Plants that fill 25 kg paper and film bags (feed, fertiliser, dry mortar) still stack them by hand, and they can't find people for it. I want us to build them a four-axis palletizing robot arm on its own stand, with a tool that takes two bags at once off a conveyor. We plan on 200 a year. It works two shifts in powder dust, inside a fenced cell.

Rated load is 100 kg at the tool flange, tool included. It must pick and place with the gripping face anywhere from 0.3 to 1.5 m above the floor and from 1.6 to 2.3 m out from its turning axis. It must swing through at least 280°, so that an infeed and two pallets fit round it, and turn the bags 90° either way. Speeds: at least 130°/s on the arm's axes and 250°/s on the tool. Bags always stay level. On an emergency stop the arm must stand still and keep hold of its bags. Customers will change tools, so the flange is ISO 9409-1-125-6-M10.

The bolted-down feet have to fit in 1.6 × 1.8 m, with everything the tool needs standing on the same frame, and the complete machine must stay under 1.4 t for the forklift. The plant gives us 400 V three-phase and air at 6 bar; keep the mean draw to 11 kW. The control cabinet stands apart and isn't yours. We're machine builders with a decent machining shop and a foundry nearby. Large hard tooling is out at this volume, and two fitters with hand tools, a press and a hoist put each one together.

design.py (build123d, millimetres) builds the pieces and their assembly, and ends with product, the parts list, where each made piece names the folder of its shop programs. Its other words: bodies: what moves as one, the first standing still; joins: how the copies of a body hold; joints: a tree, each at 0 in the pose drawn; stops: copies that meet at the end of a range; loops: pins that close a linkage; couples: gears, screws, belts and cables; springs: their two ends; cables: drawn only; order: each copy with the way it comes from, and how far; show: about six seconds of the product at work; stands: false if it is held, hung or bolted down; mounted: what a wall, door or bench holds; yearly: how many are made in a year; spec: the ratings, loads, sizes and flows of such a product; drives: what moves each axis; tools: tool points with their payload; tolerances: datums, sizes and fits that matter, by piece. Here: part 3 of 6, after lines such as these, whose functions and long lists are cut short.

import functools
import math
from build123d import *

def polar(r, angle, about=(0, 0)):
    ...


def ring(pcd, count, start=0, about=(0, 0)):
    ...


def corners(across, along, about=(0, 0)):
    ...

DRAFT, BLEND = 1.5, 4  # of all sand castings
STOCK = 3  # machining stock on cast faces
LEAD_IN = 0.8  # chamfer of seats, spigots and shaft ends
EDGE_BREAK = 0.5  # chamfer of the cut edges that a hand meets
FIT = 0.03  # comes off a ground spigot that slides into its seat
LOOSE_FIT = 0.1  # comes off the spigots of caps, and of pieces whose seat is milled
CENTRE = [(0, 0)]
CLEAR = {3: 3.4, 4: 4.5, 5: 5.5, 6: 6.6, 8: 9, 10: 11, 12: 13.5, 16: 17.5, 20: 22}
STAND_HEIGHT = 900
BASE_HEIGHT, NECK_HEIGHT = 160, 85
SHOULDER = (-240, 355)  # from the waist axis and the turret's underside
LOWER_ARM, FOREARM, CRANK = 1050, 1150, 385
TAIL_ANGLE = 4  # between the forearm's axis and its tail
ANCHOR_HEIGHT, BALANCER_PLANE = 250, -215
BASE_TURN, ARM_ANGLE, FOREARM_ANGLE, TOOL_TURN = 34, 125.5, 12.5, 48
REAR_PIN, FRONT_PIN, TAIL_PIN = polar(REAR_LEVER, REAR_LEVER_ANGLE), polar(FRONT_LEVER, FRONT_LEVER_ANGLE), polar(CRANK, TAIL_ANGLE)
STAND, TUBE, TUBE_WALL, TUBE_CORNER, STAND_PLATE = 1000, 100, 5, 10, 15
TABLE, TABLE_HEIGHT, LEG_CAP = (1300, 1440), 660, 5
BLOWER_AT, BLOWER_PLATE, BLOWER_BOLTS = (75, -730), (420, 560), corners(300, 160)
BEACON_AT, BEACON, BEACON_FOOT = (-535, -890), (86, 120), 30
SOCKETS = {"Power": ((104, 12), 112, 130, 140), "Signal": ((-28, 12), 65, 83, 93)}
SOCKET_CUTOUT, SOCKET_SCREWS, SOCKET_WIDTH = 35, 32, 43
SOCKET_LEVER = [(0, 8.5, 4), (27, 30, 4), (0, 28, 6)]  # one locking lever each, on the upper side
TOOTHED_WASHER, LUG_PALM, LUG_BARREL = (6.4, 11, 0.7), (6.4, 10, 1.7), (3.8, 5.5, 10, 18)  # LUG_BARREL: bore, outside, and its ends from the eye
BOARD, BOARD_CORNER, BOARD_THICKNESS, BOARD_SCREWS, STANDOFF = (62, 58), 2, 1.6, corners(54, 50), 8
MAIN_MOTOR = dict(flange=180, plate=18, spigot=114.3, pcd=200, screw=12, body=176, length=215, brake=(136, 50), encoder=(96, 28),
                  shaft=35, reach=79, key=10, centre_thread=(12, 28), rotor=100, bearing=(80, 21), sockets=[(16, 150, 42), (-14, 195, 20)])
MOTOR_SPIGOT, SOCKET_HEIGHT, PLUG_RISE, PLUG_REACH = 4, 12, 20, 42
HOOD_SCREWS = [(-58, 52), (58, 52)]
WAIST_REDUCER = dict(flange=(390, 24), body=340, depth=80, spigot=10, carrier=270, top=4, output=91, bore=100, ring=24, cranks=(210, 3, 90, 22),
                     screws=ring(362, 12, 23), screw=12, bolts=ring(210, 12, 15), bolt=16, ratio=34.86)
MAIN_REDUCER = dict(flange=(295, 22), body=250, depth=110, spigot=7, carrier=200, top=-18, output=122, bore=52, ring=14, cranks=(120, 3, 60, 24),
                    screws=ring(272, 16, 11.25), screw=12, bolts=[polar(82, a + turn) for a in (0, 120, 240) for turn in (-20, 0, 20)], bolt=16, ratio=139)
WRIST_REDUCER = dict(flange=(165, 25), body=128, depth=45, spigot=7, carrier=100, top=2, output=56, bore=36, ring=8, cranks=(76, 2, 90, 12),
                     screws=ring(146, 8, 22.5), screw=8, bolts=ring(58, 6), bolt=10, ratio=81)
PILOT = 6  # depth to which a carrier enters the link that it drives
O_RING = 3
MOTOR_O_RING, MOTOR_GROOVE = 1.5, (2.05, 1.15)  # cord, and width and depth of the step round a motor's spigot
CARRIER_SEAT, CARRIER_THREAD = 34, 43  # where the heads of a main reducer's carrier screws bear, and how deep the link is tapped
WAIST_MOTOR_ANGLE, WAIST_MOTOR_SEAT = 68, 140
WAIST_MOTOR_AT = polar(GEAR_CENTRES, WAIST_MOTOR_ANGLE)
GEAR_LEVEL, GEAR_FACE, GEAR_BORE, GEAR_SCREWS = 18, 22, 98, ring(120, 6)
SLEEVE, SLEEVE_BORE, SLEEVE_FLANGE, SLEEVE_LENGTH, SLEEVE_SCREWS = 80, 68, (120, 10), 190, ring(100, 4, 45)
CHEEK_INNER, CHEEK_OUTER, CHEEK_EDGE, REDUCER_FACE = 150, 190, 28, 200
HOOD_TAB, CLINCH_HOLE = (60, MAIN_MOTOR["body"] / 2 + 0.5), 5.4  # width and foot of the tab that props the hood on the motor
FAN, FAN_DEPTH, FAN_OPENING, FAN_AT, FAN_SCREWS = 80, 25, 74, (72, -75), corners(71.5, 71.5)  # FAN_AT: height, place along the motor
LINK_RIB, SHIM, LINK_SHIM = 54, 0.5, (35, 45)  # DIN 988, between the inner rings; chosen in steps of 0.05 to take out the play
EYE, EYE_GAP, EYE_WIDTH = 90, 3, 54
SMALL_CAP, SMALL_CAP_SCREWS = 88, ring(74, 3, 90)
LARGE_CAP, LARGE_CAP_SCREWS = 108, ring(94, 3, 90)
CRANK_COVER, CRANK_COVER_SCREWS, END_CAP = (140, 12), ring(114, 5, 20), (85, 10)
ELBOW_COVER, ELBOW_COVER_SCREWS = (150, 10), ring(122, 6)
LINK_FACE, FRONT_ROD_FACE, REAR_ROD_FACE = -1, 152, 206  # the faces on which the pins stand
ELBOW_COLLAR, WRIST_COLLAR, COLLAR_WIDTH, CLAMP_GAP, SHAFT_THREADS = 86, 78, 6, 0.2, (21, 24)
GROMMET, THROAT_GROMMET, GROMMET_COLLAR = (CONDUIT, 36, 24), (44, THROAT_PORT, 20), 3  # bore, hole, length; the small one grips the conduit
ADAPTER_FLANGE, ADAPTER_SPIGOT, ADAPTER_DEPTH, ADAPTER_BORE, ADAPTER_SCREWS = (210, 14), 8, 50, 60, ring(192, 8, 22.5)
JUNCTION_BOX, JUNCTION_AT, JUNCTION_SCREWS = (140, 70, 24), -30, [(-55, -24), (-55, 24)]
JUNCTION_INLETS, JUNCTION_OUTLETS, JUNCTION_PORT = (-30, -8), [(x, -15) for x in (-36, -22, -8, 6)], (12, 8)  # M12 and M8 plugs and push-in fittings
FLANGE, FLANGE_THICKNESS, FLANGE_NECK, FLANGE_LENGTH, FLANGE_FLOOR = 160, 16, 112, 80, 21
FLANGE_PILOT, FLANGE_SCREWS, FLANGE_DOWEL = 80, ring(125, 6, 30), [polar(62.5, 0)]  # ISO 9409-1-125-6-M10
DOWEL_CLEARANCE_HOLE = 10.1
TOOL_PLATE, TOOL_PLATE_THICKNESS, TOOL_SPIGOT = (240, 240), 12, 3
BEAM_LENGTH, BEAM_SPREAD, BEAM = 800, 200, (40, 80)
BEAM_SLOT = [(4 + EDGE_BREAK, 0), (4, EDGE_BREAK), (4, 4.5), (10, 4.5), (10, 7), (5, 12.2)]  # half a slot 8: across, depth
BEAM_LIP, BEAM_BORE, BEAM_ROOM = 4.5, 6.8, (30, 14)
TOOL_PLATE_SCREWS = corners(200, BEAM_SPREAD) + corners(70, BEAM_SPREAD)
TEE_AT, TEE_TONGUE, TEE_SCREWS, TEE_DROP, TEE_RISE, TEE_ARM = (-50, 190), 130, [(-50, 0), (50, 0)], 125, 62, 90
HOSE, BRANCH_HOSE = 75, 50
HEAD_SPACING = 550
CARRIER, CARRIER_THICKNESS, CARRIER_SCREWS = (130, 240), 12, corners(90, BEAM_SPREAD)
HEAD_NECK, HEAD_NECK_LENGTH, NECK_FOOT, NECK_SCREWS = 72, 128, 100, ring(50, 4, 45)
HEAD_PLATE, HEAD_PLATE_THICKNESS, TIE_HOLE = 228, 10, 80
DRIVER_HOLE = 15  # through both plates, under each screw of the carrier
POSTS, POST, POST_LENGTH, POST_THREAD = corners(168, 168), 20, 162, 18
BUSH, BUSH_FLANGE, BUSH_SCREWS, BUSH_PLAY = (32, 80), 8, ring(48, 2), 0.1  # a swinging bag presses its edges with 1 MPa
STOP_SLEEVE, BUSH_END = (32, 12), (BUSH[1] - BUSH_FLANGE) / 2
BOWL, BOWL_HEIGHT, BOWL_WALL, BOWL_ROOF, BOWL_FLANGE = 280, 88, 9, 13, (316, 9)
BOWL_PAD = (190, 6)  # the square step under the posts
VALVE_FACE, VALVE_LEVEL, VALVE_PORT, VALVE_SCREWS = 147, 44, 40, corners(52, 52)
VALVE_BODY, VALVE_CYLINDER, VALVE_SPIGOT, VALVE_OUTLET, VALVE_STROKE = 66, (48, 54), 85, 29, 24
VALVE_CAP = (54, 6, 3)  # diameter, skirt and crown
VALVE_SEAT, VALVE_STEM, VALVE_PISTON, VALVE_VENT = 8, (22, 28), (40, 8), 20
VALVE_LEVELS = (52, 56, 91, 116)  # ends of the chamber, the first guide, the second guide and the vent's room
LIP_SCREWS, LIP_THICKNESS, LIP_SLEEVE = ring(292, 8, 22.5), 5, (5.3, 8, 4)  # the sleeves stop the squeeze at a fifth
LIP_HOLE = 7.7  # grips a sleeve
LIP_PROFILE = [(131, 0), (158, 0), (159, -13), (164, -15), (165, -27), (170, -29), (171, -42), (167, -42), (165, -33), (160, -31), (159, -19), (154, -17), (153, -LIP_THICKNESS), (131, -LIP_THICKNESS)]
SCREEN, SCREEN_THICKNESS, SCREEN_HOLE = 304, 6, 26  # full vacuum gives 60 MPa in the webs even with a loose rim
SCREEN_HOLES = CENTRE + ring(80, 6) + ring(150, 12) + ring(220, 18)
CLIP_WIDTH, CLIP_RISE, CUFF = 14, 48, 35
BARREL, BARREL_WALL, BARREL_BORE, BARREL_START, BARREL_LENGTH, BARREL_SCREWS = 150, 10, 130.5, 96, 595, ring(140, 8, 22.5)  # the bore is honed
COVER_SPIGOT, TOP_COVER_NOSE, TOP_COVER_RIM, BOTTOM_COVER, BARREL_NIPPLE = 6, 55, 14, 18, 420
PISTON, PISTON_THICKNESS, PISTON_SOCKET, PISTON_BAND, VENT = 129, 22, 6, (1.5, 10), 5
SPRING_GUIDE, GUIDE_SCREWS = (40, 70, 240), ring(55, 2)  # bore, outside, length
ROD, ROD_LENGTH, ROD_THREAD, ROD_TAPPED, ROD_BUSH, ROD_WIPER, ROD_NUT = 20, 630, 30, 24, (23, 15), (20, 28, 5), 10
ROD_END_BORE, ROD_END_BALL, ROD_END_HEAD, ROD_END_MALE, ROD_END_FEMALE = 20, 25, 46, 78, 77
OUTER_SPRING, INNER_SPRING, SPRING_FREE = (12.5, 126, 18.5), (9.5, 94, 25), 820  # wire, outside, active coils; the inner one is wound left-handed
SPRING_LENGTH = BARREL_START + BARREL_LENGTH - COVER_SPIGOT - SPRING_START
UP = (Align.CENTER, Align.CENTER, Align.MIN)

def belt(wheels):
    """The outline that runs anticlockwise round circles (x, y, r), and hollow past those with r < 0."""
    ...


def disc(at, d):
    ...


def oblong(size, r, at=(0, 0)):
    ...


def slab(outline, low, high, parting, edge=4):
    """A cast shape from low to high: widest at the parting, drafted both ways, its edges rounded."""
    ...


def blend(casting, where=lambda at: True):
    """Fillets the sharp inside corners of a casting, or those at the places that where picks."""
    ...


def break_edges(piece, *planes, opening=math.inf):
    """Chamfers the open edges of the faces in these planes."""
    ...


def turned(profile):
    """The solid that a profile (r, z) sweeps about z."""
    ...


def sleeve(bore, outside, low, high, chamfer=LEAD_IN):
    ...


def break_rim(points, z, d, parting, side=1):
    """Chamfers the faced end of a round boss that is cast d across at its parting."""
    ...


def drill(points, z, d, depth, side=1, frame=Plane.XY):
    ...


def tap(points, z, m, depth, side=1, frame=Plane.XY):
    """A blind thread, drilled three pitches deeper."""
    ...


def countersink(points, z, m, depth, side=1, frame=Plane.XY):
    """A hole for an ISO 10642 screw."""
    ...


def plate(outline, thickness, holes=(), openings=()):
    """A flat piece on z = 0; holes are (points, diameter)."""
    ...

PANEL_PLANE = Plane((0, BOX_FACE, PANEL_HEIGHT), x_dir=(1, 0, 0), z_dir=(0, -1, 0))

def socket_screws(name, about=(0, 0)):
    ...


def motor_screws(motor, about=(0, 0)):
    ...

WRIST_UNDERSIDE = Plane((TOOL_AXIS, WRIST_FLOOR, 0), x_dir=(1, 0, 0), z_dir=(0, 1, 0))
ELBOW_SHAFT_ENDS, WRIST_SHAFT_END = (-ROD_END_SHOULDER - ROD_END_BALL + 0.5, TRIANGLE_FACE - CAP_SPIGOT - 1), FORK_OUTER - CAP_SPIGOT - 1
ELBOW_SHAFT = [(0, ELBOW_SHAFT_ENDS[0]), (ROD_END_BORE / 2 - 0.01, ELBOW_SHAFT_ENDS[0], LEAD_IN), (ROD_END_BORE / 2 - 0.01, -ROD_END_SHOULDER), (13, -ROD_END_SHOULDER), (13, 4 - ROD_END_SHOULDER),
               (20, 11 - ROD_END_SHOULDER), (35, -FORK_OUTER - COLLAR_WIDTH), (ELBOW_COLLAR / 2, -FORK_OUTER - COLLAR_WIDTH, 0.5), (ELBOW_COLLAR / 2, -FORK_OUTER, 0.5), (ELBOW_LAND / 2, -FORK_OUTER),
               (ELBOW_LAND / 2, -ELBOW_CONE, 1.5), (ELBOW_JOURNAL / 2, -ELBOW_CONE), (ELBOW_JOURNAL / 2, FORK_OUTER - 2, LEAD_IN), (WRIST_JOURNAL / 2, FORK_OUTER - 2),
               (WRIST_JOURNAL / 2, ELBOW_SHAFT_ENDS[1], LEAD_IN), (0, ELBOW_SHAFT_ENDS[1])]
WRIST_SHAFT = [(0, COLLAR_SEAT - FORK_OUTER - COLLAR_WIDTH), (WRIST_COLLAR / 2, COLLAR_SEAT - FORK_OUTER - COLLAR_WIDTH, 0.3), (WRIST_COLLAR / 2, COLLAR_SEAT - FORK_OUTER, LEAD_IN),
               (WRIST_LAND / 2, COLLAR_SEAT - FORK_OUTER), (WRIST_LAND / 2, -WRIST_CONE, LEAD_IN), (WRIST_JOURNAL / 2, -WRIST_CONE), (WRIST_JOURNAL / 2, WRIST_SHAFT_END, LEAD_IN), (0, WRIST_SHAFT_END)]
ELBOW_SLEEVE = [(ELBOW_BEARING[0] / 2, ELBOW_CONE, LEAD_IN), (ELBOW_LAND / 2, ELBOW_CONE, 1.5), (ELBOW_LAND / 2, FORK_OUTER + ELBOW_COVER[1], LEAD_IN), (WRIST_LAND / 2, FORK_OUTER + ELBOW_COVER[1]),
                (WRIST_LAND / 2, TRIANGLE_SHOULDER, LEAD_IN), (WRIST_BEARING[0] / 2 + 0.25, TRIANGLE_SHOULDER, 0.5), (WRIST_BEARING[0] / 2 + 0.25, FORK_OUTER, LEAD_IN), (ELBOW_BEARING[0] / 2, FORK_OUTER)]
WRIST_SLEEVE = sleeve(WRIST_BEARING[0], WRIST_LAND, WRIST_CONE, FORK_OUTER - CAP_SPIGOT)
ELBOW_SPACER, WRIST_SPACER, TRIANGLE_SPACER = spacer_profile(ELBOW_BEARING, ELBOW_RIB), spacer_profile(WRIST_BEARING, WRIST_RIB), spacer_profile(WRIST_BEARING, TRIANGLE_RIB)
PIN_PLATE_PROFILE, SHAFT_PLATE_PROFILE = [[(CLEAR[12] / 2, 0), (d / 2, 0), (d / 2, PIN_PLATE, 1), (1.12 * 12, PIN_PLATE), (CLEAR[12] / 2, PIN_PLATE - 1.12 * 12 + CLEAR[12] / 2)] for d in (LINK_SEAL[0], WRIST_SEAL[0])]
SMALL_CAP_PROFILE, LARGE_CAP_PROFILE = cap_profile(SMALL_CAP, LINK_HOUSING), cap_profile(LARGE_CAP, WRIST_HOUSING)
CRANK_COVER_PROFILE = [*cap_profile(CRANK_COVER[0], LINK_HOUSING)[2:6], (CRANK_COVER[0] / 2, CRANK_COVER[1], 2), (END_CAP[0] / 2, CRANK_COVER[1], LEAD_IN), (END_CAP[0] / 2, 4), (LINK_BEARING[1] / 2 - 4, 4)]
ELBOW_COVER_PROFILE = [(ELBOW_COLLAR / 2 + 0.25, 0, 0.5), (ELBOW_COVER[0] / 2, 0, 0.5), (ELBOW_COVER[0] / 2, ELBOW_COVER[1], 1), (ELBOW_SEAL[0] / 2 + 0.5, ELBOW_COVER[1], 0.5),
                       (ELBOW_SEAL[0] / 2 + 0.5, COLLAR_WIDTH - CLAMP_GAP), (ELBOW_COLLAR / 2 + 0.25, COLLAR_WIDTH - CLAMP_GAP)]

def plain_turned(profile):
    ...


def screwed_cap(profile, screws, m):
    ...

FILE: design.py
def make_shaft_plate():
    return plain_turned(SHAFT_PLATE_PROFILE)


def make_elbow_spacer():
    return plain_turned(ELBOW_SPACER)


def make_wrist_spacer():
    return plain_turned(WRIST_SPACER)


def make_triangle_spacer():
    return plain_turned(TRIANGLE_SPACER)


def make_elbow_sleeve():
    return plain_turned(ELBOW_SLEEVE)


def make_wrist_sleeve():
    return plain_turned(WRIST_SLEEVE)


def make_wrist_shaft():
    with BuildPart() as shaft:
        add(turned(WRIST_SHAFT))
        tap(CENTRE, WRIST_SHAFT_END, 12, SHAFT_THREADS[1])
    return shaft.part


def make_elbow_shaft():
    with BuildPart() as shaft:
        add(turned(ELBOW_SHAFT))
        tap(CENTRE, ELBOW_SHAFT_ENDS[0], 10, SHAFT_THREADS[0], side=-1)
        tap(CENTRE, ELBOW_SHAFT_ENDS[1], 12, SHAFT_THREADS[1])
    return shaft.part


def make_small_cap():
    return screwed_cap(SMALL_CAP_PROFILE, SMALL_CAP_SCREWS, 5)


def make_large_cap():
    return screwed_cap(LARGE_CAP_PROFILE, LARGE_CAP_SCREWS, 5)


def make_elbow_cover():
    return screwed_cap(ELBOW_COVER_PROFILE, ELBOW_COVER_SCREWS, 6)


def make_crank_cover():
    with BuildPart() as cover:
        add(turned(CRANK_COVER_PROFILE))
        drill(CRANK_COVER_SCREWS, CRANK_COVER[1], CLEAR[8], CRANK_COVER[1])
    return cover.part


# ================================================================ balancer
BARREL_SPIGOT = BARREL_BORE / 2 - LOOSE_FIT / 2
TOP_COVER = [(0, COVER_SPIGOT), (0, -TOP_COVER_NOSE), (22, -TOP_COVER_NOSE, 2), (24, -30), (BARREL_SPIGOT - 4, -TOP_COVER_RIM), (BARREL / 2, -TOP_COVER_RIM, 0.5), (BARREL / 2, 0),
             (BARREL_SPIGOT, 0), (BARREL_SPIGOT, COVER_SPIGOT, LEAD_IN)]
BOTTOM_COVER_PROFILE = [(ROD_BUSH[0] / 2, -COVER_SPIGOT, LEAD_IN), (BARREL_SPIGOT, -COVER_SPIGOT, LEAD_IN), (BARREL_SPIGOT, 0), (BARREL / 2, 0), (BARREL / 2, BOTTOM_COVER, 0.5),
                        (ROD_WIPER[1] / 2, BOTTOM_COVER, 0.5), (ROD_WIPER[1] / 2, BOTTOM_COVER - ROD_WIPER[2]), (ROD / 2 + 0.5, BOTTOM_COVER - ROD_WIPER[2]),
                        (ROD / 2 + 0.5, ROD_BUSH[1] - COVER_SPIGOT), (ROD_BUSH[0] / 2, ROD_BUSH[1] - COVER_SPIGOT)]
PISTON_PROFILE = [(CLEAR[12] / 2, PISTON_SOCKET - PISTON_THICKNESS + 1.12 * 12 - CLEAR[12] / 2), (1.12 * 12, PISTON_SOCKET - PISTON_THICKNESS), (PISTON / 2, PISTON_SOCKET - PISTON_THICKNESS, 1),
                  (PISTON / 2, PISTON_SOCKET, 1), (ROD / 2 + 0.02, PISTON_SOCKET, LEAD_IN), (ROD / 2 + 0.02, 0), (CLEAR[12] / 2, 0)]
BALANCER_ROD = [(0, 0), (ROD / 2, 0, LEAD_IN), (ROD / 2, ROD_LENGTH, 1.5), (0, ROD_LENGTH)]
PISTON_VENT, COVER_VENT = [(0, 17)], [(0, 27)]
BAND_GROOVE, BAND_LEVEL = BARREL_BORE - 2 * PISTON_BAND[0] - LOOSE_FIT, PISTON_SOCKET - (PISTON_THICKNESS + PISTON_BAND[1]) / 2


def make_balancer_barrel():
    with BuildPart() as barrel:
        with BuildSketch():
            Circle(BARREL / 2)
            Circle(BARREL_BORE / 2, mode=Mode.SUBTRACT)
        extrude(amount=BARREL_LENGTH)
        tap(BARREL_SCREWS, 0, 5, 14, side=-1)
        tap(BARREL_SCREWS, BARREL_LENGTH, 5, 14)
        drill([(0, BARREL_NIPPLE)], BARREL / 2, 10, BARREL_WALL + 1, frame=Plane.XZ)
    return barrel.part


def make_balancer_top_cover():
    with BuildPart() as cover:
        add(turned(TOP_COVER))
        drill(CENTRE, COVER_SPIGOT, 20, COVER_SPIGOT + TOP_COVER_NOSE)
        drill(BARREL_SCREWS, 0, CLEAR[5], TOP_COVER_RIM)
    return cover.part


def make_balancer_bottom_cover():
    with BuildPart() as cover:
        add(turned(BOTTOM_COVER_PROFILE))
        drill(BARREL_SCREWS, BOTTOM_COVER, CLEAR[5], BOTTOM_COVER)
        drill(COVER_VENT, BOTTOM_COVER, VENT, BOTTOM_COVER + COVER_SPIGOT)
    return cover.part


def make_balancer_piston():
    with BuildPart() as piston:
        add(turned(PISTON_PROFILE))
        add(turned(corners(PISTON_BAND[0] * 2, PISTON_BAND[1], (BAND_GROOVE / 2 + PISTON_BAND[0], BAND_LEVEL + PISTON_BAND[1] / 2))), mode=Mode.SUBTRACT)
        drill(PISTON_VENT, PISTON_SOCKET, VENT, PISTON_THICKNESS)
        countersink(GUIDE_SCREWS, PISTON_SOCKET - PISTON_THICKNESS, 6, PISTON_THICKNESS, side=-1)
    return piston.part


def make_spring_guide():
    with BuildPart() as guide:
        with BuildSketch():
            Circle(SPRING_GUIDE[1] / 2)
            Circle(SPRING_GUIDE[0] / 2, mode=Mode.SUBTRACT)
        extrude(amount=SPRING_GUIDE[2])
        tap(GUIDE_SCREWS, 0, 6, 20, side=-1)
    return guide.part


def make_balancer_rod():
    with BuildPart() as rod:
        add(turned(BALANCER_ROD))
        tap(CENTRE, 0, 12, ROD_TAPPED, side=-1)
    return rod.part


def coil(wire, outside, _):
    return plain_turned([(outside / 2 - wire, 0), (outside / 2, 0), (outside / 2, SPRING_LENGTH), (outside / 2 - wire, SPRING_LENGTH)])


def make_outer_spring():
    return coil(*OUTER_SPRING)


def make_inner_spring():
    return coil(*INNER_SPRING)


# ================================================================ suction tool
TEE_HOLES = [(TEE_AT[0] + x, TEE_AT[1] + y) for x, y in TEE_SCREWS]


def tool_plate_outline():
    with BuildSketch() as outline:
        Rectangle(*TOOL_PLATE)
        with Locations((TEE_AT[0], 0)):
            Rectangle(TEE_TONGUE, TEE_AT[1] + TEE_TONGUE / 2 - 10, align=(Align.CENTER, Align.MIN))
        with Locations((-TOOL_PLATE[0] / 2, 0)):
            Rectangle(TEE_TONGUE / 2, TEE_AT[1] + TEE_TONGUE / 2 - 10, align=Align.MIN)
        fillet(outline.vertices(), 12)
    return outline.face()

def make_tool_plate():
    with BuildPart() as tool:
        extrude(tool_plate_outline(), amount=-TOOL_PLATE_THICKNESS, dir=(0, 0, 1))
        add(turned([(0, 0), (FLANGE_PILOT / 2 - LOOSE_FIT / 2, 0), (FLANGE_PILOT / 2 - LOOSE_FIT / 2, TOOL_SPIGOT, LEAD_IN), (0, TOOL_SPIGOT)]))
        for points, d in ((FLANGE_SCREWS, CLEAR[10]), (FLANGE_DOWEL, DOWEL_CLEARANCE_HOLE), (TOOL_PLATE_SCREWS, CLEAR[8]), (TEE_HOLES, CLEAR[8]), ([TEE_AT], HOSE + 3)):
            drill(points, 0, d, TOOL_PLATE_THICKNESS)
        break_edges(tool, Plane.XY, Plane.XY.offset(-TOOL_PLATE_THICKNESS))
        chamfer(tool.edges().filter_by(GeomType.CIRCLE).filter_by(lambda edge: math.dist(tuple(edge.arc_center)[:2], TEE_AT) < 0.001), EDGE_BREAK)
    return tool.part


def beam_section():
    """The corners of a 40 x 80 profile with six slots 8, and those of the room in its middle."""
    slot = [(-u, v) for u, v in BEAM_SLOT] + BEAM_SLOT[::-1]
    w, h = BEAM[0] / 2, BEAM[1] / 2
    half = [(1 - w, -h), *((u, v - h) for u, v in slot), (w - 1, -h), (w, 1 - h), *((w - v, y + u) for y in (-w, w) for u, v in slot), (w, h - 1)]
    return half + [(-x, -y) for x, y in half], corners(*BEAM_ROOM)


def make_tool_beam():
    outline, room = beam_section()
    with BuildPart() as profile:
        with BuildSketch(Plane.YZ):
            Polygon(*outline, align=None)
            Polygon(*room, align=None, mode=Mode.SUBTRACT)
            with Locations((0, BEAM[0] / 2), (0, -BEAM[0] / 2)):
                Circle(BEAM_BORE / 2, mode=Mode.SUBTRACT)
        extrude(amount=BEAM_LENGTH / 2, both=True)
        with BuildPart(mode=Mode.INTERSECT) as ends:
            Box(BEAM_LENGTH, *BEAM)
            chamfer(ends.edges().filter_by(Axis.X, reverse=True), EDGE_BREAK)
    return profile.part


def make_head_carrier():
    return plate(oblong(CARRIER, 8), CARRIER_THICKNESS, [(CARRIER_SCREWS + NECK_SCREWS, CLEAR[8])])


HEAD_NECK_PROFILE = [(0, 0), (NECK_FOOT / 2, 0, 1), (NECK_FOOT / 2, 8), (HEAD_NECK / 2, 28), (HEAD_NECK / 2, HEAD_NECK_LENGTH, 1), (0, HEAD_NECK_LENGTH)]


def make_head_neck():
    with BuildPart() as neck:
        add(turned(HEAD_NECK_PROFILE))
        tap(NECK_SCREWS, 0, 8, 18, side=-1)
        tap(NECK_SCREWS, HEAD_NECK_LENGTH, 8, 18)
    return neck.part


BUSH_THREADS = [polar(x, 135 + 90 * k, post) for k, post in enumerate(POSTS) for x, _ in BUSH_SCREWS]


def guide_plate_flat():
    return plate(oblong((HEAD_PLATE, HEAD_PLATE), 12), HEAD_PLATE_THICKNESS, [(POSTS, BUSH[0] + 1), (NECK_SCREWS, CLEAR[8])])


def make_guide_plate():
    with BuildPart() as guide:
        add(guide_plate_flat())
        drill(BUSH_THREADS, HEAD_PLATE_THICKNESS, 5, HEAD_PLATE_THICKNESS)
        drill(CARRIER_SCREWS, HEAD_PLATE_THICKNESS, DRIVER_HOLE, HEAD_PLATE_THICKNESS)
    return guide.part


def tie_plate_flat():
    return plate(oblong((HEAD_PLATE, HEAD_PLATE), 12), HEAD_PLATE_THICKNESS, [(POSTS, CLEAR[8]), (CENTRE, TIE_HOLE)])


def make_tie_plate():
    with BuildPart() as tie:
        add(tie_plate_flat())
        drill(CARRIER_SCREWS, HEAD_PLATE_THICKNESS, DRIVER_HOLE, HEAD_PLATE_THICKNESS)
    return tie.part


GUIDE_POST = [(0, 0), (POST / 2, 0, LEAD_IN), (POST / 2, POST_LENGTH, LEAD_IN), (0, POST_LENGTH)]


def make_guide_post():
    with BuildPart() as post:
        add(turned(GUIDE_POST))
        tap(CENTRE, 0, 8, POST_THREAD, side=-1)
        tap(CENTRE, POST_LENGTH, 8, POST_THREAD)
    return post.part


VALVE_PLANE = Plane((VALVE_FACE, 0, BOWL_HEIGHT - VALVE_LEVEL + 4), x_dir=(0, 1, 0), z_dir=(1, 0, 0))


def bowl_room():
    return slab(disc((0, 0), BOWL - 2 * BOWL_WALL), -STOCK, BOWL_HEIGHT - BOWL_ROOF, -STOCK, 3)


@functools.cache
def bowl_casting():
    with BuildPart() as bowl:
        add(slab(disc((0, 0), BOWL + 2), -STOCK, BOWL_HEIGHT - BOWL_PAD[1], 0, 3))
        add(slab(oblong((BOWL_PAD[0], BOWL_PAD[0]), 12), BOWL_HEIGHT - BOWL_PAD[1], BOWL_HEIGHT + STOCK, BOWL_HEIGHT - BOWL_PAD[1], 0))
        add(slab(disc((0, 0), BOWL_FLANGE[0]), -STOCK, BOWL_FLANGE[1], 0, 2))
        add(slab(oblong((40, VALVE_BODY + 8), 4, (VALVE_FACE + STOCK + 2 - 20, 0)), -STOCK, BOWL_HEIGHT + STOCK, 0, 2))
        add(bowl_room(), mode=Mode.SUBTRACT)
        blend(bowl)
    return bowl.part


def make_suction_bowl():
    with BuildPart() as bowl:
        add(bowl_casting())
        split(bisect_by=Plane.XY, keep=Keep.TOP)
        split(bisect_by=Plane.XY.offset(BOWL_HEIGHT), keep=Keep.BOTTOM)
        with Locations((VALVE_FACE, 0, BOWL_FLANGE[1] + 2)):
            Box(20, BOWL, BOWL_HEIGHT, align=(Align.MIN, Align.CENTER, Align.MIN), mode=Mode.SUBTRACT)
        break_edges(bowl, Plane.XY.offset(BOWL_HEIGHT))
        break_rim(CENTRE, 0, BOWL_FLANGE[0], 0, side=-1)
        drill(POSTS, BOWL_HEIGHT, CLEAR[8], BOWL_ROOF)
        drill(LIP_SCREWS, 0, 5, BOWL_FLANGE[1] + BLEND, side=-1)
        drill(CENTRE, 0, VALVE_PORT, 24, frame=VALVE_PLANE)
        tap(VALVE_SCREWS, 0, 5, 11, frame=VALVE_PLANE)
    return bowl.part


def make_sealing_lip():
    with BuildPart() as lip:
        add(turned(LIP_PROFILE))
        drill(LIP_SCREWS, 0, LIP_HOLE, LIP_THICKNESS)
    return lip.part


def bag_screen_flat():
    return plate(disc((0, 0), SCREEN), SCREEN_THICKNESS, [(SCREEN_HOLES, SCREEN_HOLE)])


def make_bag_screen():
    with BuildPart() as screen:
        add(bag_screen_flat())
        drill(LIP_SCREWS, SCREEN_THICKNESS, CLEAR[5], SCREEN_THICKNESS)
        break_edges(screen, Plane.XY, Plane.XY.offset(SCREEN_THICKNESS), opening=SCREEN_HOLE)
    return screen.part


# ================================================================ bought parts
def screw(kind, m, length):
    """ISO 4762 cap screws, ISO 7380 button heads, ISO 10642 countersunk screws and ISO 4017 bolts."""
    shank = [(0, -length), (m / 2, -length, 0.1 * m)]
    head, key = {3: (5.5, 2.5), 4: (7, 3), 5: (8.5, 4), 6: (10, 5), 8: (13, 6), 10: (16, 8), 12: (18, 10), 16: (24, 14), 20: (30, 17)}[m]
    with BuildPart() as fastener:
        if kind == "Cap screw":
            add(turned([*shank, (m / 2, 0), (head / 2, 0), (head / 2, m, 0.09 * m), (0, m)]))
        elif kind == "Button screw":
            add(turned([*shank, (m / 2, 0), (0.9 * m, 0), (0.9 * m, 0.1 * m), (0.7 * m, 0.38 * m), (0.4 * m, 0.55 * m), (0, 0.55 * m)]))
        elif kind == "Countersunk screw":
            add(turned([*shank, (m / 2, -0.62 * m), (1.12 * m, 0), (0, 0)]))
        else:
            add(turned([*shank, (m / 2, 0), (0, 0)]))
            extrude(hexagon(1.5 * m), amount=0.625 * m)
        if kind != "Hexagon bolt":
            top = fastener.part.bounding_box().max.Z
            extrude(Pos(0, 0, top) * hexagon(key if kind == "Cap screw" else 0.62 * m), amount=-(0.5 if kind == "Cap screw" else 0.35) * m, mode=Mode.SUBTRACT)
    return fastener.part


def hexagon(flats):
    return Face(Wire.make_polygon(ring(flats / math.cos(math.radians(30)), 6)))


def nut(m, flats, height):
    return plate(hexagon(flats), height, [(CENTRE, m)])


def washer(bore, outside, thickness):
    return plate(disc((0, 0), outside), thickness, [(CENTRE, bore)])


def raceway(bearing, z):
    bore, outside, width = bearing
    return outside / 2 - 0.36 * (outside - bore) / 2 + 0.24 * z


def outer_ring(bearing):
    """Of a taper roller bearing; its back lies on z = 0."""
    _, outside, width = bearing
    return plain_turned([(raceway(bearing, 0), 0), (outside / 2, 0, 1), (outside / 2, 0.76 * width), (raceway(bearing, 0.76 * width), 0.76 * width)])


def inner_ring(bearing):
    """With its rollers and cage as one cone."""
    bore, outside, width = bearing
    rib = bore / 2 + 0.27 * (outside - bore) / 2
    return plain_turned([(bore / 2, 0, 0.8), (rib, 0), (rib, 1.5), (raceway(bearing, 1.5) - 0.04, 1.5), (raceway(bearing, 0.8 * width) - 0.04, 0.8 * width),
                         (rib + 2, 0.86 * width), (rib + 2, width), (bore / 2, width, 1)])


def lip_seal(shaft, outside, width):
    """DIN 3760 A."""
    r = shaft / 2 - FIT / 2
    return plain_turned([(r + 1, 0), (outside / 2, 0), (outside / 2, width, 0.4), (outside / 2 - 1.5, width), (outside / 2 - 1.5, 1.8), (r + 2.6, 1.8),
                         (r + 2.6, 0.8 * width), (r + 0.6, 0.8 * width), (r, 0.65 * width), (r, 0.55 * width)])


def o_ring(reducer):
    with BuildPart() as seal:
        Torus(reducer["body"] / 2 - 0.4 * O_RING, O_RING / 2)
    return seal.part


def motor_o_ring(motor):
    with BuildPart() as seal:
        Torus(motor["spigot"] / 2 + MOTOR_O_RING / 2, MOTOR_O_RING / 2)
    return seal.part


def shim(bore, outside):
    """DIN 988, in the middle of its limits."""
    return washer(bore + 0.2, outside - 0.2, SHIM)


def ball_ring(bore, outside, width, low, high):
    """The share of a ball bearing's section from low to high, with its edges broken."""
    return plain_turned(sleeve(bore + (outside - bore) * low, bore + (outside - bore) * high, 0, width, 0.6))


def motor_stack(motor):
    """Where the laminations begin and end, and where the two bearings stand."""
    width = motor["bearing"][1]
    return width + 20, motor["length"] - width - 22, 3, motor["length"] - width - 3


def motor_frame(motor):
    """Flange on z = 0, shaft toward -z, sockets toward -y."""
    length, room, shaft = motor["length"], motor["body"] / 2 - 8, motor["shaft"] / 2 + 1
    (brake, brake_length), (encoder, encoder_length), (bearing, width) = motor["brake"], motor["encoder"], motor["bearing"]
    _, _, front, rear = motor_stack(motor)
    cap = length + brake_length
    with BuildPart() as frame:
        with BuildSketch():
            Rectangle(motor["flange"], motor["flange"])
            Circle(motor["pcd"] / 2 + 1.25 * motor["screw"], mode=Mode.INTERSECT)
        extrude(amount=motor["plate"])
        with BuildSketch() as body:
            RegularPolygon(motor["body"] / 2, 8, major_radius=False, rotation=22.5)
            fillet(body.vertices(), 12)
        extrude(amount=length)
        add(turned([(0, -MOTOR_SPIGOT), (motor["spigot"] / 2 - FIT / 2, -MOTOR_SPIGOT, 0.5), (motor["spigot"] / 2 - FIT / 2, 1), (0, 1)]))
        add(turned([(0, length - 1), (brake / 2, length - 1), (brake / 2, cap, 5), (encoder / 2, cap), (encoder / 2 - 2, cap + encoder_length, 5), (0, cap + encoder_length)]))
        for x, z, d in motor["sockets"]:
            extrude(Plane.XZ * disc((x, z), d), amount=motor["body"] / 2 + SOCKET_HEIGHT)
        add(turned([(0, -MOTOR_SPIGOT), (shaft, -MOTOR_SPIGOT), (shaft, front), (bearing / 2, front), (bearing / 2, front + width), (room, front + width), (room, rear), (bearing / 2, rear),
                    (bearing / 2, rear + width), (shaft, rear + width), (shaft, length + 2), (brake / 2 - 5, length + 2), (brake / 2 - 5, cap - 6), (shaft, cap - 6), (shaft, cap),
                    (encoder / 2 - 6, cap), (encoder / 2 - 6, cap + encoder_length - 5), (0, cap + encoder_length - 5)]), mode=Mode.SUBTRACT)
        drill(motor_screws(motor), motor["plate"], CLEAR[motor["screw"]], motor["plate"])
        if motor is MAIN_MOTOR:
            drill(HOOD_SCREWS, length, 5, 14)
    return frame.part


def motor_stator(motor):
    """Laminations with their twelve slots, and the two winding heads."""
    start, end, _, _ = motor_stack(motor)
    gap, room = motor["rotor"] / 2 + 0.8, motor["body"] / 2 - 8
    with BuildPart() as stator:
        add(turned([(gap + 3, start - 14, 4), (room - 6, start - 14, 4), (room - 6, start), (room, start), (room, end), (room - 6, end), (room - 6, end + 14, 4), (gap + 3, end + 14, 4),
                    (gap + 3, end), (gap, end), (gap, start), (gap + 3, start)]))
        with Locations((0, 0, start)), PolarLocations(gap, 12):
            Box(5, 3, end - start, align=UP, mode=Mode.SUBTRACT)
    return stator.part


def shaft_key(motor, extra=0.0):
    with BuildPart() as key:
        with Locations((0, 0, -motor["reach"])):
            Box(motor["shaft"] / 2 + 0.3 * motor["key"] + extra, motor["key"] - 0.02 + extra / 4, motor["reach"] * (1 if extra else 0.8), align=(Align.MIN, Align.CENTER, Align.MIN))
    return key.part


def motor_rotor(motor):
    start, end, front, rear = motor_stack(motor)
    r, cap, shoulder = motor["shaft"] / 2, motor["length"] + motor["brake"][1], front + motor["bearing"][1]
    with BuildPart() as rotor:
        add(turned([(0, -motor["reach"]), (r - FIT / 2, -motor["reach"], 1), (r - FIT / 2, 0), (r, 0), (r, shoulder + 0.02), (r + 4, shoulder + 0.02), (r + 4, start),
                    (motor["rotor"] / 2, start), (motor["rotor"] / 2, end), (r + 4, end), (r + 4, rear - 0.02), (r, rear - 0.02), (r, cap - 8), (4.5, cap - 8), (4.5, cap + 12), (0, cap + 12)]))
        add(shaft_key(motor))
        tap(CENTRE, -motor["reach"], *motor["centre_thread"], side=-1)
    return rotor.part


def motor_bearing(motor):
    return ball_ring(motor["shaft"] + 0.04, *motor["bearing"], 0, 1)


def motor_brake(motor):
    """Magnet body, armature, friction disc and end plate."""
    r, hub, z, h = motor["brake"][0] / 2 - 5, motor["shaft"] / 2 + 0.5, motor["length"] + 2, motor["brake"][1] - 12
    return plain_turned([(hub, z), (r, z), (r, z + 0.55 * h), (r - 3, z + 0.55 * h), (r - 3, z + 0.7 * h), (r - 12, z + 0.7 * h), (r - 12, z + 0.85 * h), (r - 3, z + 0.85 * h), (r - 3, z + h), (hub, z + h)])


def motor_encoder(motor):
    z, r = motor["length"] + motor["brake"][1], motor["encoder"][0] / 2 - 9
    return plain_turned([(4.6, z), (r, z), (r, z + 17, 2), (0, z + 17), (0, z + 13), (4.6, z + 13)])


def motor_plug(d):
    """An angled, keyed plug; it goes down over its socket, whose top is z = 0, and the cable leaves along x."""
    with BuildPart() as plug:
        add(turned([(d / 2, 0), (0, 0), (0, PLUG_RISE + d / 2), (d / 2, PLUG_RISE + d / 2, d / 4), (d / 2, 6), (d / 2 + 3, 6, 1), (d / 2 + 3, -9, 1), (d / 2, -9)]))
        add(Plane.YZ.location * Pos(0, PLUG_RISE) * turned([(0, 0), (0.42 * d, 0), (0.42 * d, PLUG_REACH, 2), (0, PLUG_REACH)]))
    return plug.part


def reducer_levels(reducer):
    """The undersides of the two main bearings, and the bore of the case."""
    return -reducer["depth"] + 3, min(reducer["top"], 0) - reducer["ring"] - 2, reducer["carrier"] / 2 + reducer["ring"]


def reducer_case(reducer):
    low, high, bore = reducer_levels(reducer)
    (flange, thickness), r, top, width = reducer["flange"], reducer["body"] / 2 - FIT / 2, reducer["spigot"], reducer["ring"]
    groove, lip = top / 2, reducer["carrier"] / 2 + 0.5
    with BuildPart() as case:
        add(turned([(lip, -reducer["depth"]), (r, -reducer["depth"], 1), (r, -thickness), (flange / 2, -thickness, 1), (flange / 2, 0, 1), (r, 0), (r, groove - 2), (r - 0.8 * O_RING, groove - 2),
                    (r - 0.8 * O_RING, groove + 2), (r, groove + 2), (r, top, 0.5), (bore - 2, top), (bore - 2, high + width), (bore, high + width), (bore, high), (bore - width / 3, high),
                    (bore - width / 3, low + width), (bore, low + width), (bore, low), (lip, low)]))
        drill(reducer["screws"], 0, CLEAR[reducer["screw"]], thickness)
    return case.part


def reducer_bearing(reducer):
    return ball_ring(reducer["carrier"] + 0.02, reducer["carrier"] + 2 * reducer["ring"], reducer["ring"], 0, 1)


def reducer_carrier(reducer):
    """The output, with its cycloid discs as one core, and bored through for its crankshafts."""
    low, high, bore = reducer_levels(reducer)
    r, core, face, hole = reducer["carrier"] / 2 - FIT / 2, bore - reducer["ring"] / 3 - 0.5, -reducer["output"], reducer["bore"] / 2
    floor = [(hole, -50), (hole + 6, -50), (hole + 6, face)] if reducer is WAIST_REDUCER else [(hole, face + 10), (0, face + 10), (0, face)]
    with BuildPart() as carrier:
        add(turned([*floor, (r, face, 0.6), (r, low + reducer["ring"] + 0.02), (core, low + reducer["ring"] + 0.02), (core, high - 0.02), (r, high - 0.02), (r, reducer["top"], 1), (hole, reducer["top"])]))
        drill(ring(*reducer["cranks"][:3]), reducer["top"], reducer["cranks"][3], reducer["top"] - face)
        if reducer is MAIN_REDUCER:
            drill(reducer["bolts"], reducer["top"], 26, CARRIER_SEAT + reducer["top"])
            drill(reducer["bolts"], reducer["top"], CLEAR[16], reducer["output"])
        else:
            drill(reducer["bolts"], face, reducer["bolt"], 2 * reducer["bolt"], side=-1)
    return carrier.part


def input_tip(reducer, motor):
    """The end of an input gear, on which the head of its screw bears."""
    return 12 + motor["centre_thread"][0] - reducer["output"]


def input_gear(reducer, motor, flange):
    """It seats on the shaft's end of a motor whose flange lies at that height; its teeth are left plain."""
    r, end, tip = reducer["bore"] / 2 - 0.5, flange - motor["reach"], input_tip(reducer, motor)
    with BuildPart() as gear:
        add(turned([(0, tip), (0.6 * r, tip, 1), (0.6 * r, end - 8), (r, end - 8, 1), (r, flange - 10, 1), (motor["shaft"] / 2, flange - 10, 0.5), (motor["shaft"] / 2, end), (0, end)]))
        add(Pos(0, 0, flange) * shaft_key(motor, 0.2), mode=Mode.SUBTRACT)
        drill(CENTRE, end, CLEAR[motor["centre_thread"][0]], end - tip)
    return gear.part


def make_waist_reducer_input():
    """The hollow centre gear, with the flange and pilot for the large gear."""
    bore, r = SLEEVE / 2 + 2, WAIST_REDUCER["bore"] / 2 - 0.05
    with BuildPart() as centre:
        add(turned([(bore, -60), (r + 5, -60), (r + 5, -50.05), (r, -50.05), (r, WAIST_REDUCER["top"] + 0.05), (72, WAIST_REDUCER["top"] + 0.05), (72, GEAR_LEVEL), (GEAR_BORE / 2 - FIT / 2, GEAR_LEVEL),
                    (GEAR_BORE / 2 - FIT / 2, GEAR_LEVEL + 8, 0.5), (bore, GEAR_LEVEL + 8)]))
        drill(GEAR_SCREWS, GEAR_LEVEL, 8, 14)
    return centre.part


def make_cooling_fan():
    """Frame, rotor and finger guard; it blows toward z = 0."""
    with BuildPart() as fan:
        extrude(oblong((FAN, FAN), 5), amount=FAN_DEPTH)
        drill(CENTRE, FAN_DEPTH, FAN - 4, FAN_DEPTH)
        add(turned([(0, 0), (17, 0), (17, FAN_DEPTH, 2), (0, FAN_DEPTH)]))
        for k in range(7):
            with Locations(Rot(0, 0, 360 * k / 7) * Pos(26, 0, FAN_DEPTH / 2) * Rot(35, 0, 0)):
                Box(21, 18, 1.2)
        for z in (0, FAN_DEPTH - 2):
            with Locations((0, 0, z)), PolarLocations(0, 2):
                Box(FAN - 2, 3, 2, align=UP)
        add([turned(sleeve(d, d + 4, FAN_DEPTH - 2, FAN_DEPTH, 0.3)) for d in (46, 60)])
        drill(FAN_SCREWS, FAN_DEPTH, CLEAR[4], FAN_DEPTH)
    return fan.part


def make_lifting_eye():
    """DIN 580 M16."""
    with BuildPart() as eye:
        add(turned([(0, -27), (8, -27, 1.5), (8, 0), (17.5, 0), (17.5, 5), (11, 13), (0, 13)]))
        with Locations(Pos(0, 0, 30.5) * Rot(0, 90, 0)):
            Torus(24.5, 7 - 1.2)
    return eye.part


def buffer(d, height, m, stud):
    return plain_turned([(0, -stud), (m / 2, -stud, 0.8), (m / 2, 0), (d / 2, 0), (d / 2 - 1, height, 3), (0, height)])


def make_grease_nipple():
    with BuildPart() as nipple:
        add(turned([(0, -5.5), (5, -5.5, 0.6), (5, 0), (2.4, 0), (2.4, 6), (3.25, 7.5), (2.2, 10), (0, 10)]))
        extrude(hexagon(11), amount=3)
    return nipple.part


def make_grease_plug():
    """DIN 906."""
    with BuildPart() as plug:
        add(turned([(0, -8), (5, -8, 0.6), (5, 0), (0, 0)]))
        extrude(hexagon(5), amount=-4, mode=Mode.SUBTRACT)
    return plug.part


def make_clinch_nut():
    return plain_turned([(2, -0.9), (CLINCH_HOLE / 2, -0.9), (CLINCH_HOLE / 2, 0), (3.95, 0), (3.95, 2), (2, 2)])


def grommet(bore, hole, length):
    """Its collar stands on z = 0."""
    collar = hole / 2 + GROMMET_COLLAR
    return plain_turned([(bore / 2, -length, 1.5), (hole / 2 + 0.25, -length, 1.5), (hole / 2 + 0.25, 0), (collar, 0), (collar, GROMMET_COLLAR, 1), (bore / 2, GROMMET_COLLAR, 2)])


def hose_cuff(hose):
    """The smooth end of a hose with its worm-drive clamp; it lies on a spigot that ends at z = 0."""
    r = hose / 2
    with BuildPart() as cuff:
        add(turned([(r - 3, -CUFF), (r, -CUFF, 1), (r, -CUFF / 2 - 6), (r + 0.8, -CUFF / 2 - 6), (r + 0.8, 6 - CUFF / 2), (r, 6 - CUFF / 2), (r, 0), (r - 3, 0)]))
        with Locations(Plane.YZ), Locations((r + 4, -CUFF / 2)):
            Cylinder(4.5, 24)
    return cuff.part


def panel_socket(name):
    """A bulkhead housing of the B series with its insert, and its lever shut."""
    _, length, _, flange = SOCKETS[name]
    (pivot, grip, _), half = SOCKET_LEVER, length / 2 + 5.2
    with BuildPart() as socket:
        extrude(oblong((flange, SOCKET_WIDTH), 4), amount=4)
        extrude(oblong((length, 24), 4), amount=26)
        extrude(oblong((length - 2, SOCKET_CUTOUT - 2), 3), amount=-16)
        for side in (1, -1):
            extrude(Plane.YZ.offset(side * half) * belt(SOCKET_LEVER), amount=1, dir=(-side, 0, 0))
        for at in (pivot[:2], grip[:2]):
            extrude(Plane.YZ * disc(at, 6), amount=half, both=True)
        drill(socket_screws(name), 4, CLEAR[4], 4)
    return socket.part


def panel_plug(name):
    """The hood of the cabinet's cable, with its gland."""
    length = SOCKETS[name][1]
    with BuildPart() as hood:
        extrude(Pos(0, 0, 12) * oblong((length + 8, SOCKET_WIDTH), 6), amount=56, taper=3)
        extrude(oblong((length, 24), 4), amount=26, mode=Mode.SUBTRACT)
        add(turned([(0, 60), (16, 60), (16, 84, 3), (0, 84)]))
    return hood.part


def make_air_bulkhead():
    with BuildPart() as union:
        add(turned([(2.5, -22), (8, -22, 1), (8, 0), (7, 0), (7, 14, 1), (2.5, 14)]))
        extrude(hexagon(19), amount=5)
        drill(CENTRE, 5, 5, 5)
    return union.part


def make_ring_terminal():
    """DIN 46234; its lead leaves along x."""
    (hole, palm, thickness), (bore, barrel, start, end) = LUG_PALM, LUG_BARREL
    with BuildPart() as lug:
        extrude(belt([(0, 0, palm / 2), (start, 0, 1.5)]), amount=thickness)
        add(Plane.YZ.location * Pos(0, barrel / 2) * turned(sleeve(bore, barrel, start, end, 0.2)))
        drill(CENTRE, thickness, hole, thickness)
    return lug.part


def make_board_standoff():
    return nut(3, 5.5, STANDOFF)


def rod_end_eye():
    add(turned([(ROD_END_BORE / 2 + 6.05, -9), (ROD_END_HEAD / 2, -9, 2), (ROD_END_HEAD / 2, 9, 2), (ROD_END_BORE / 2 + 6.05, 9), (ROD_END_BORE / 2 + 7.55, 3), (ROD_END_BORE / 2 + 7.55, -3)]))


def make_upper_rod_end():
    """ISO 12240-4, male M20 x 1.5; the stud points along x."""
    with BuildPart() as end:
        rod_end_eye()
        add(Plane.YZ.location * turned([(0, 19), (8, 19), (10, 30), (10, ROD_END_MALE, 1.5), (0, ROD_END_MALE)]))
    return end.part


def make_lower_rod_end():
    """ISO 12240-4, female M20 x 1.5; the shank points along x."""
    with BuildPart() as end:
        rod_end_eye()
        add(Plane.YZ.location * turned([(0, 19), (8, 19), (13.5, 34), (13.5, ROD_END_FEMALE - 8), (0, ROD_END_FEMALE - 8)]))
        extrude(Plane.YZ.offset(ROD_END_FEMALE) * hexagon(30), amount=-10)
        drill(CENTRE, ROD_END_FEMALE, ROD, ROD_THREAD + 3, frame=Plane.YZ)
    return end.part


def make_rod_end_ball():
    r, half = ROD_END_BORE / 2, ROD_END_BALL / 2
    return plain_turned([(r, -half, 0.6), (r + 3, -half), (r + 6, -9), (r + 7.5, -3), (r + 7.5, 3), (r + 6, 9), (r + 3, half), (r, half, 0.6)])


def make_junction_box():
    with BuildPart() as box:
        extrude(oblong(JUNCTION_BOX[:2], 12), amount=JUNCTION_BOX[2])
        fillet(box.edges().group_by(Axis.Z)[-1], 8)
        for at in JUNCTION_OUTLETS:
            extrude(Pos(0, 0, JUNCTION_BOX[2]) * disc(at, JUNCTION_PORT[0]), amount=JUNCTION_PORT[1])
        for x in JUNCTION_INLETS:
            extrude(Plane.XZ * disc((x, JUNCTION_BOX[2] / 3), JUNCTION_PORT[0] + 2), amount=JUNCTION_BOX[1] / 2 + JUNCTION_PORT[1])
        drill(JUNCTION_SCREWS, JUNCTION_BOX[2], CLEAR[5], JUNCTION_BOX[2])
        drill(JUNCTION_SCREWS, JUNCTION_BOX[2], 10, 6)
    return box.part


def make_slot_nut():
    """For slot 8; its shoulders lie on z = 0, the slot runs along x."""
    with BuildPart() as block:
        with BuildSketch(Plane.YZ):
            Polygon((-6.75, 0), (-6.75, -4), (-4.5, -6.4), (4.5, -6.4), (6.75, -4), (6.75, 0), align=None)
        extrude(amount=11, both=True)
        drill(CENTRE, 0, 8, 7)
    return block.part


def make_guide_bush():
    """The oval flange at its middle stands on z = 0."""
    with BuildPart() as bush:
        extrude(belt([wheel for at in BUSH_SCREWS for wheel in ((*at, 6), (0, 0, BUSH[0] / 2 + 3))]), amount=BUSH_FLANGE)
        add(turned(sleeve(POST, BUSH[0], -BUSH_END, BUSH_FLANGE + BUSH_END)))
        drill(CENTRE, BUSH_FLANGE + BUSH_END, POST + BUSH_PLAY, BUSH[1])
        drill(BUSH_SCREWS, BUSH_FLANGE, CLEAR[5], BUSH_FLANGE)
    return bush.part


def make_valve_body():
    """The bowl's port lies on z = 0 and the hose spigot points along y; past the cylinder, two vents open toward x and -x."""
    (chamber, cylinder, vents, pad), stem, piston, end = VALVE_LEVELS, VALVE_STEM[1] / 2 + FIT, VALVE_PISTON[0] / 2, VALVE_BODY + VALVE_CYLINDER[1]
    top = cylinder + VALVE_PISTON[1] + VALVE_STROKE
    with BuildPart() as valve:
        extrude(oblong((VALVE_BODY, VALVE_BODY), 5), amount=VALVE_BODY + 4)
        add(turned([(0, VALVE_BODY), (VALVE_CYLINDER[0] / 2, VALVE_BODY), (VALVE_CYLINDER[0] / 2, end, 2), (0, end)]))
        extrude(Plane.XZ * disc((0, VALVE_OUTLET), BRANCH_HOSE - 6), amount=-VALVE_SPIGOT)
        extrude(Plane.XZ * disc((0, VALVE_OUTLET), BRANCH_HOSE - 12), amount=-VALVE_SPIGOT, mode=Mode.SUBTRACT)
        add(turned([(0, 0), (VALVE_PORT / 2, 0), (VALVE_PORT / 2, VALVE_SEAT), (27, VALVE_SEAT), (27, chamber), (stem, chamber), (stem, cylinder), (piston, cylinder), (piston, top), (stem, top),
                    (stem, vents), (piston, vents), (piston, pad), (0, pad)]), mode=Mode.SUBTRACT)
        extrude(Plane.YZ * disc((0, (vents + pad) / 2), VALVE_VENT), amount=VALVE_CYLINDER[0], both=True, mode=Mode.SUBTRACT)
        drill(VALVE_SCREWS, VALVE_BODY + 4, CLEAR[5], VALVE_BODY + 4)
    return valve.part


def make_valve_cap():
    (d, skirt, crown), r, end = VALVE_CAP, VALVE_CYLINDER[0] / 2, VALVE_BODY + VALVE_CYLINDER[1]
    return plain_turned([(0, end), (r, end), (r, end - skirt), (d / 2, end - skirt), (d / 2, end + crown, 1.5), (0, end + crown)])


def make_valve_poppet():
    """A hollow stem, drawn sucking: the pad shuts its far end. Pushed onto the seat it shuts the hose off, and the room's air comes through it into the bowl."""
    (bore, stem), z, piston, pad = [d / 2 for d in VALVE_STEM], VALVE_SEAT + VALVE_STROKE, VALVE_LEVELS[1] + VALVE_STROKE, VALVE_LEVELS[3]
    rim, top = VALVE_PISTON[0] / 2 - FIT, piston + VALVE_PISTON[1]
    return plain_turned([(bore, z), (24, z), (24, z + 5), (stem, z + 5), (stem, piston), (rim, piston), (rim, top), (stem, top), (stem, pad), (bore, pad)])


def make_hose_tee():
    """Its flange lies under z = 0; the inlet points up and the two outlets along x."""
    with BuildPart() as tee:
        add(turned([(0, -TEE_DROP - 32), (HOSE / 2 - 3, -TEE_DROP - 32, 8), (HOSE / 2 - 3, TEE_RISE, 1), (0, TEE_RISE)]))
        extrude(belt([(*TEE_SCREWS[0], 12), (0, 0, HOSE / 2 + 5), (*TEE_SCREWS[1], 12), (0, 0, HOSE / 2 + 5)]), amount=-12, dir=(0, 0, 1))
        extrude(Plane.YZ * disc((0, -TEE_DROP), BRANCH_HOSE - 6), amount=TEE_ARM, both=True)
        extrude(Plane.YZ * disc((0, -TEE_DROP), BRANCH_HOSE - 12), amount=TEE_ARM, both=True, mode=Mode.SUBTRACT)
        drill(CENTRE, TEE_RISE, HOSE - 12, TEE_RISE + TEE_DROP + 22)
        drill(TEE_SCREWS, 0, 8, 12)
    return tee.part


def pipe_clamp(d, rise):
    """A lined band on an M8 stud; what it holds runs along x."""
    with BuildPart() as clip:
        add(turned([(0, -12), (4, -12, 0.8), (4, 0), (0, 0)]))
        extrude(hexagon(13), amount=rise - d / 2 - 1)
        add(Plane.YZ.location * Pos(0, rise) * turned(sleeve(d, d + 4, -CLIP_WIDTH / 2, CLIP_WIDTH / 2, 0.4)))
    return clip.part


BLOWER_AXIS, BLOWER_PORTS = 200, [(-72, -215, 58), (72, -215, 58)]


def make_vacuum_blower():
    """A side-channel blower on its two silencers; the motor points along -y."""
    axis = Plane.XZ.location * Pos(0, BLOWER_AXIS)
    with BuildPart() as blower:
        add(axis * turned([(0, -200), (95, -200, 8), (105, -212), (178, -212, 30), (178, -110, 30), (92, -110), (92, 150), (102, 150), (102, 235, 18), (0, 235)]))
        with BuildPart(mode=Mode.PRIVATE) as fin:
            extrude(Plane.XZ * oblong((88, 124), 36, (146, -161)), amount=2, both=True)
        add([axis * Rot(0, 0, 90 + 10 * k) * fin.part for k in range(-14, 15)])
        for k in range(-5, 6):
            with Locations(axis * Rot(0, 0, 90 + 20 * k) * Pos(94, 0, 20)):
                Box(16, 4, 240)
        for x, y, z in BLOWER_PORTS:
            extrude(Plane.XZ.offset(-150) * disc((x, z), 104), amount=110 - y)
            extrude(Plane.XZ * disc((x, z), HOSE - 6), amount=-y)
            drill([(x, z)], -y, HOSE - 14, 120, frame=Plane.XZ)
        extrude(oblong((BLOWER_BOLTS[0][0] * 2 + 50, BLOWER_BOLTS[0][1] * 2 + 50), 12), amount=8)
        extrude(Pos(0, -10, BLOWER_AXIS + 80) * oblong((120, 130), 10), amount=80)
        drill(BLOWER_BOLTS, 8, CLEAR[16], 8)
    return blower.part


def make_beacon_magnet():
    return plain_turned([(0, 0), (BEACON[0] / 2, 0, 1), (BEACON[0] / 2, BEACON_FOOT, 2), (0, BEACON_FOOT)])


def make_beacon_lamp():
    r, height = BEACON[0] / 2, BEACON[1]
    return plain_turned([(0, BEACON_FOOT), (r - 3, BEACON_FOOT), (r - 5, height - 8, 6), (0, height)])


def dowel(d, length):
    return plain_turned([(0, 0), (d / 2, 0, 0.08 * d), (d / 2, length, 0.08 * d), (0, length)])


def make_set_screw():
    with BuildPart() as grub:
        add(turned([(0, -8), (4, -8, 0.6), (4, 0), (0, 0)]))
        extrude(hexagon(4), amount=-3, mode=Mode.SUBTRACT)
    return grub.part


def make_end_cap():
    """A rubber-coated sealing cap, open toward z = 0."""
    r, height = END_CAP[0] / 2, END_CAP[1]
    return plain_turned([(r - 2, 0), (r, 0, 0.6), (r, height, 1), (0, height), (0, height - 2), (r - 2, height - 2)])


def make_distance_sleeve():
    return washer(*LIP_SLEEVE)


def make_rod_bush():
    return plain_turned(sleeve(ROD + 0.04, ROD_BUSH[0], 0, ROD_BUSH[1], 0.3))


def make_guide_band():
    return plain_turned(sleeve(BAND_GROOVE, BAND_GROOVE + 2 * PISTON_BAND[0], 0.1, PISTON_BAND[1] - 0.1, 0.3))


def make_stop_sleeve():
    return plain_turned(sleeve(POST + 1, STOP_SLEEVE[0], 0, STOP_SLEEVE[1], 2))


# ================================================================ places
NEAR = Rot(90, 0, 0)  # stands a link's plane upright, with its z toward -y
OVER = Rot(180, 0, 0)


def spot(frame, at, z=0, turn=0, side=1):
    """A place on a frame: at (x, y), z high, turned about z, and upside down for side -1."""
    return frame * Pos(*at, z) * Rot(0, 0, turn) * (OVER if side < 0 else Location())


def point(frame, x=0, y=0, z=0):
    return [round(v, 3) for v in (frame * Pos(x, y, z)).position]


def way(frame, x=0, y=0, z=1):
    return [round(v, 6) for v in ((frame * Pos(x, y, z)).position - frame.position).normalized()]


STAND_FRAME = Rot(0, 0, BASE_TURN)
BASE_FRAME = spot(STAND_FRAME, (0, 0), STAND_HEIGHT)
PANEL_FRAME = BASE_FRAME * PANEL_PLANE.location
BLOWER_FRAME = spot(STAND_FRAME, BLOWER_AT, TABLE_HEIGHT + STAND_PLATE)
TURRET_FRAME = Pos(0, 0, STAND_HEIGHT + BASE_HEIGHT + NECK_HEIGHT)
CHEEK_FRAME = TURRET_FRAME * NEAR
SHOULDER_FRAME = spot(CHEEK_FRAME, SHOULDER)
ARM_FRAME = spot(SHOULDER_FRAME, (0, 0), turn=ARM_ANGLE)
CRANK_FRAME = spot(SHOULDER_FRAME, (0, 0), turn=FOREARM_ANGLE + TAIL_ANGLE)
ELBOW_FRAME = spot(ARM_FRAME, (LOWER_ARM, 0), turn=-ARM_ANGLE)
FOREARM_FRAME = spot(ELBOW_FRAME, (0, 0), turn=FOREARM_ANGLE)
WRIST_FRAME_AT = spot(FOREARM_FRAME, (-FOREARM, 0), turn=-FOREARM_ANGLE)

LINK_FRAME = spot(CRANK_FRAME, (CRANK, 0), LINK_FACE + EYE_GAP, ARM_ANGLE - FOREARM_ANGLE - TAIL_ANGLE)
REAR_ROD_FRAME = spot(SHOULDER_FRAME, REAR_PIN, REAR_ROD_FACE + EYE_GAP, ARM_ANGLE)
FRONT_ROD_FRAME = spot(WRIST_FRAME_AT, FRONT_PIN, FRONT_ROD_FACE + EYE_GAP, FOREARM_ANGLE)
ADAPTER_FRAME = WRIST_FRAME_AT * WRIST_UNDERSIDE.location
WRIST_REDUCER_FRAME = spot(ADAPTER_FRAME, (0, 0), -ADAPTER_DEPTH)
TOOL_FRAME = spot(WRIST_REDUCER_FRAME, (0, 0), PILOT - WRIST_REDUCER["output"] - FLANGE_LENGTH, TOOL_TURN)
ELBOW_AT = polar(LOWER_ARM, ARM_ANGLE)
BALANCER_TURN = math.degrees(math.atan2(ANCHOR_HEIGHT - ELBOW_AT[1], -ELBOW_AT[0]))
BALANCER_EYES = spot(ELBOW_FRAME, (0, 0), BALANCER_PLANE, BALANCER_TURN)
BALANCER_FRAME = BALANCER_EYES * Plane.YZ.location
WAIST_MOTOR_FRAME = spot(TURRET_FRAME, WAIST_MOTOR_AT, WAIST_MOTOR_SEAT, -90)
WRIST_MOTOR_FRAME = spot(ADAPTER_FRAME, (0, 0), ADAPTER_SPIGOT, 90)
REDUCER_SEAT = REDUCER_FACE + MAIN_REDUCER["flange"][1]
SHOULDER_DRIVE, CRANK_DRIVE = spot(SHOULDER_FRAME, (0, 0), REDUCER_SEAT), SHOULDER_FRAME * Rot(0, 180, 0) * Pos(0, 0, REDUCER_SEAT)
HEAD_LEVEL = -TOOL_PLATE_THICKNESS - BEAM[1] - CARRIER_THICKNESS
GUIDE_LEVEL = HEAD_LEVEL - HEAD_NECK_LENGTH
TIE_LEVEL = GUIDE_LEVEL - HEAD_PLATE_THICKNESS + BUSH_END + STOP_SLEEVE[1]
BOWL_LEVEL = TIE_LEVEL - POST_LENGTH - BOWL_HEIGHT
HEAD_STROKE = POST_LENGTH - STOP_SLEEVE[1] - BUSH[1]
HEAD_FRAMES = [TOOL_FRAME * Rot(0, 0, turn) * Pos(HEAD_SPACING / 2, 0, 0) for turn in (180, 0)]
VALVE_FRAMES = [spot(head, (0, 0), BOWL_LEVEL) * VALVE_PLANE.location for head in HEAD_FRAMES]
TEE_FRAME = spot(TOOL_FRAME, TEE_AT, -TOOL_PLATE_THICKNESS)

# ================================================================ copies, in the order in which they go together
PLACES, BODIES, JOINS, ORDER, SCREWS = {}, {"stand": []}, [], [], {}


def copy(piece, body, place):
    """Notes one more copy of a piece, and gives its name."""
    PLACES.setdefault(piece, []).append(place)
    BODIES.setdefault(body, []).append(name := f"{piece}-{len(PLACES[piece])}")
    return name


def put(steps, names, direction, travel):
    steps.append({"put": names, "from": direction, "travel": travel})
    return names


def fit(steps, piece, body, places, travel=80, come=(0, 0, 1), into=None, how="press"):
    """Copies that come in along an axis of their first place, and may be joined to another copy."""
    places = places if isinstance(places, list) else [places]
    names = put(steps, [copy(piece, body, place) for place in places], way(places[0], *come), travel)
    JOINS.extend([name, into, how] for name in names if into)
    return names[0] if len(names) == 1 else names


def screws(steps, kind, m, length, body, frame, points, z, side=1, locked=False, clear=4):
    SCREWS[piece := f"{kind} M{m}x{length}" + ", thread lock" * locked] = (kind, m, length)
    return fit(steps, piece, body, [spot(frame, p, z, side=side) for p in points], length + clear)
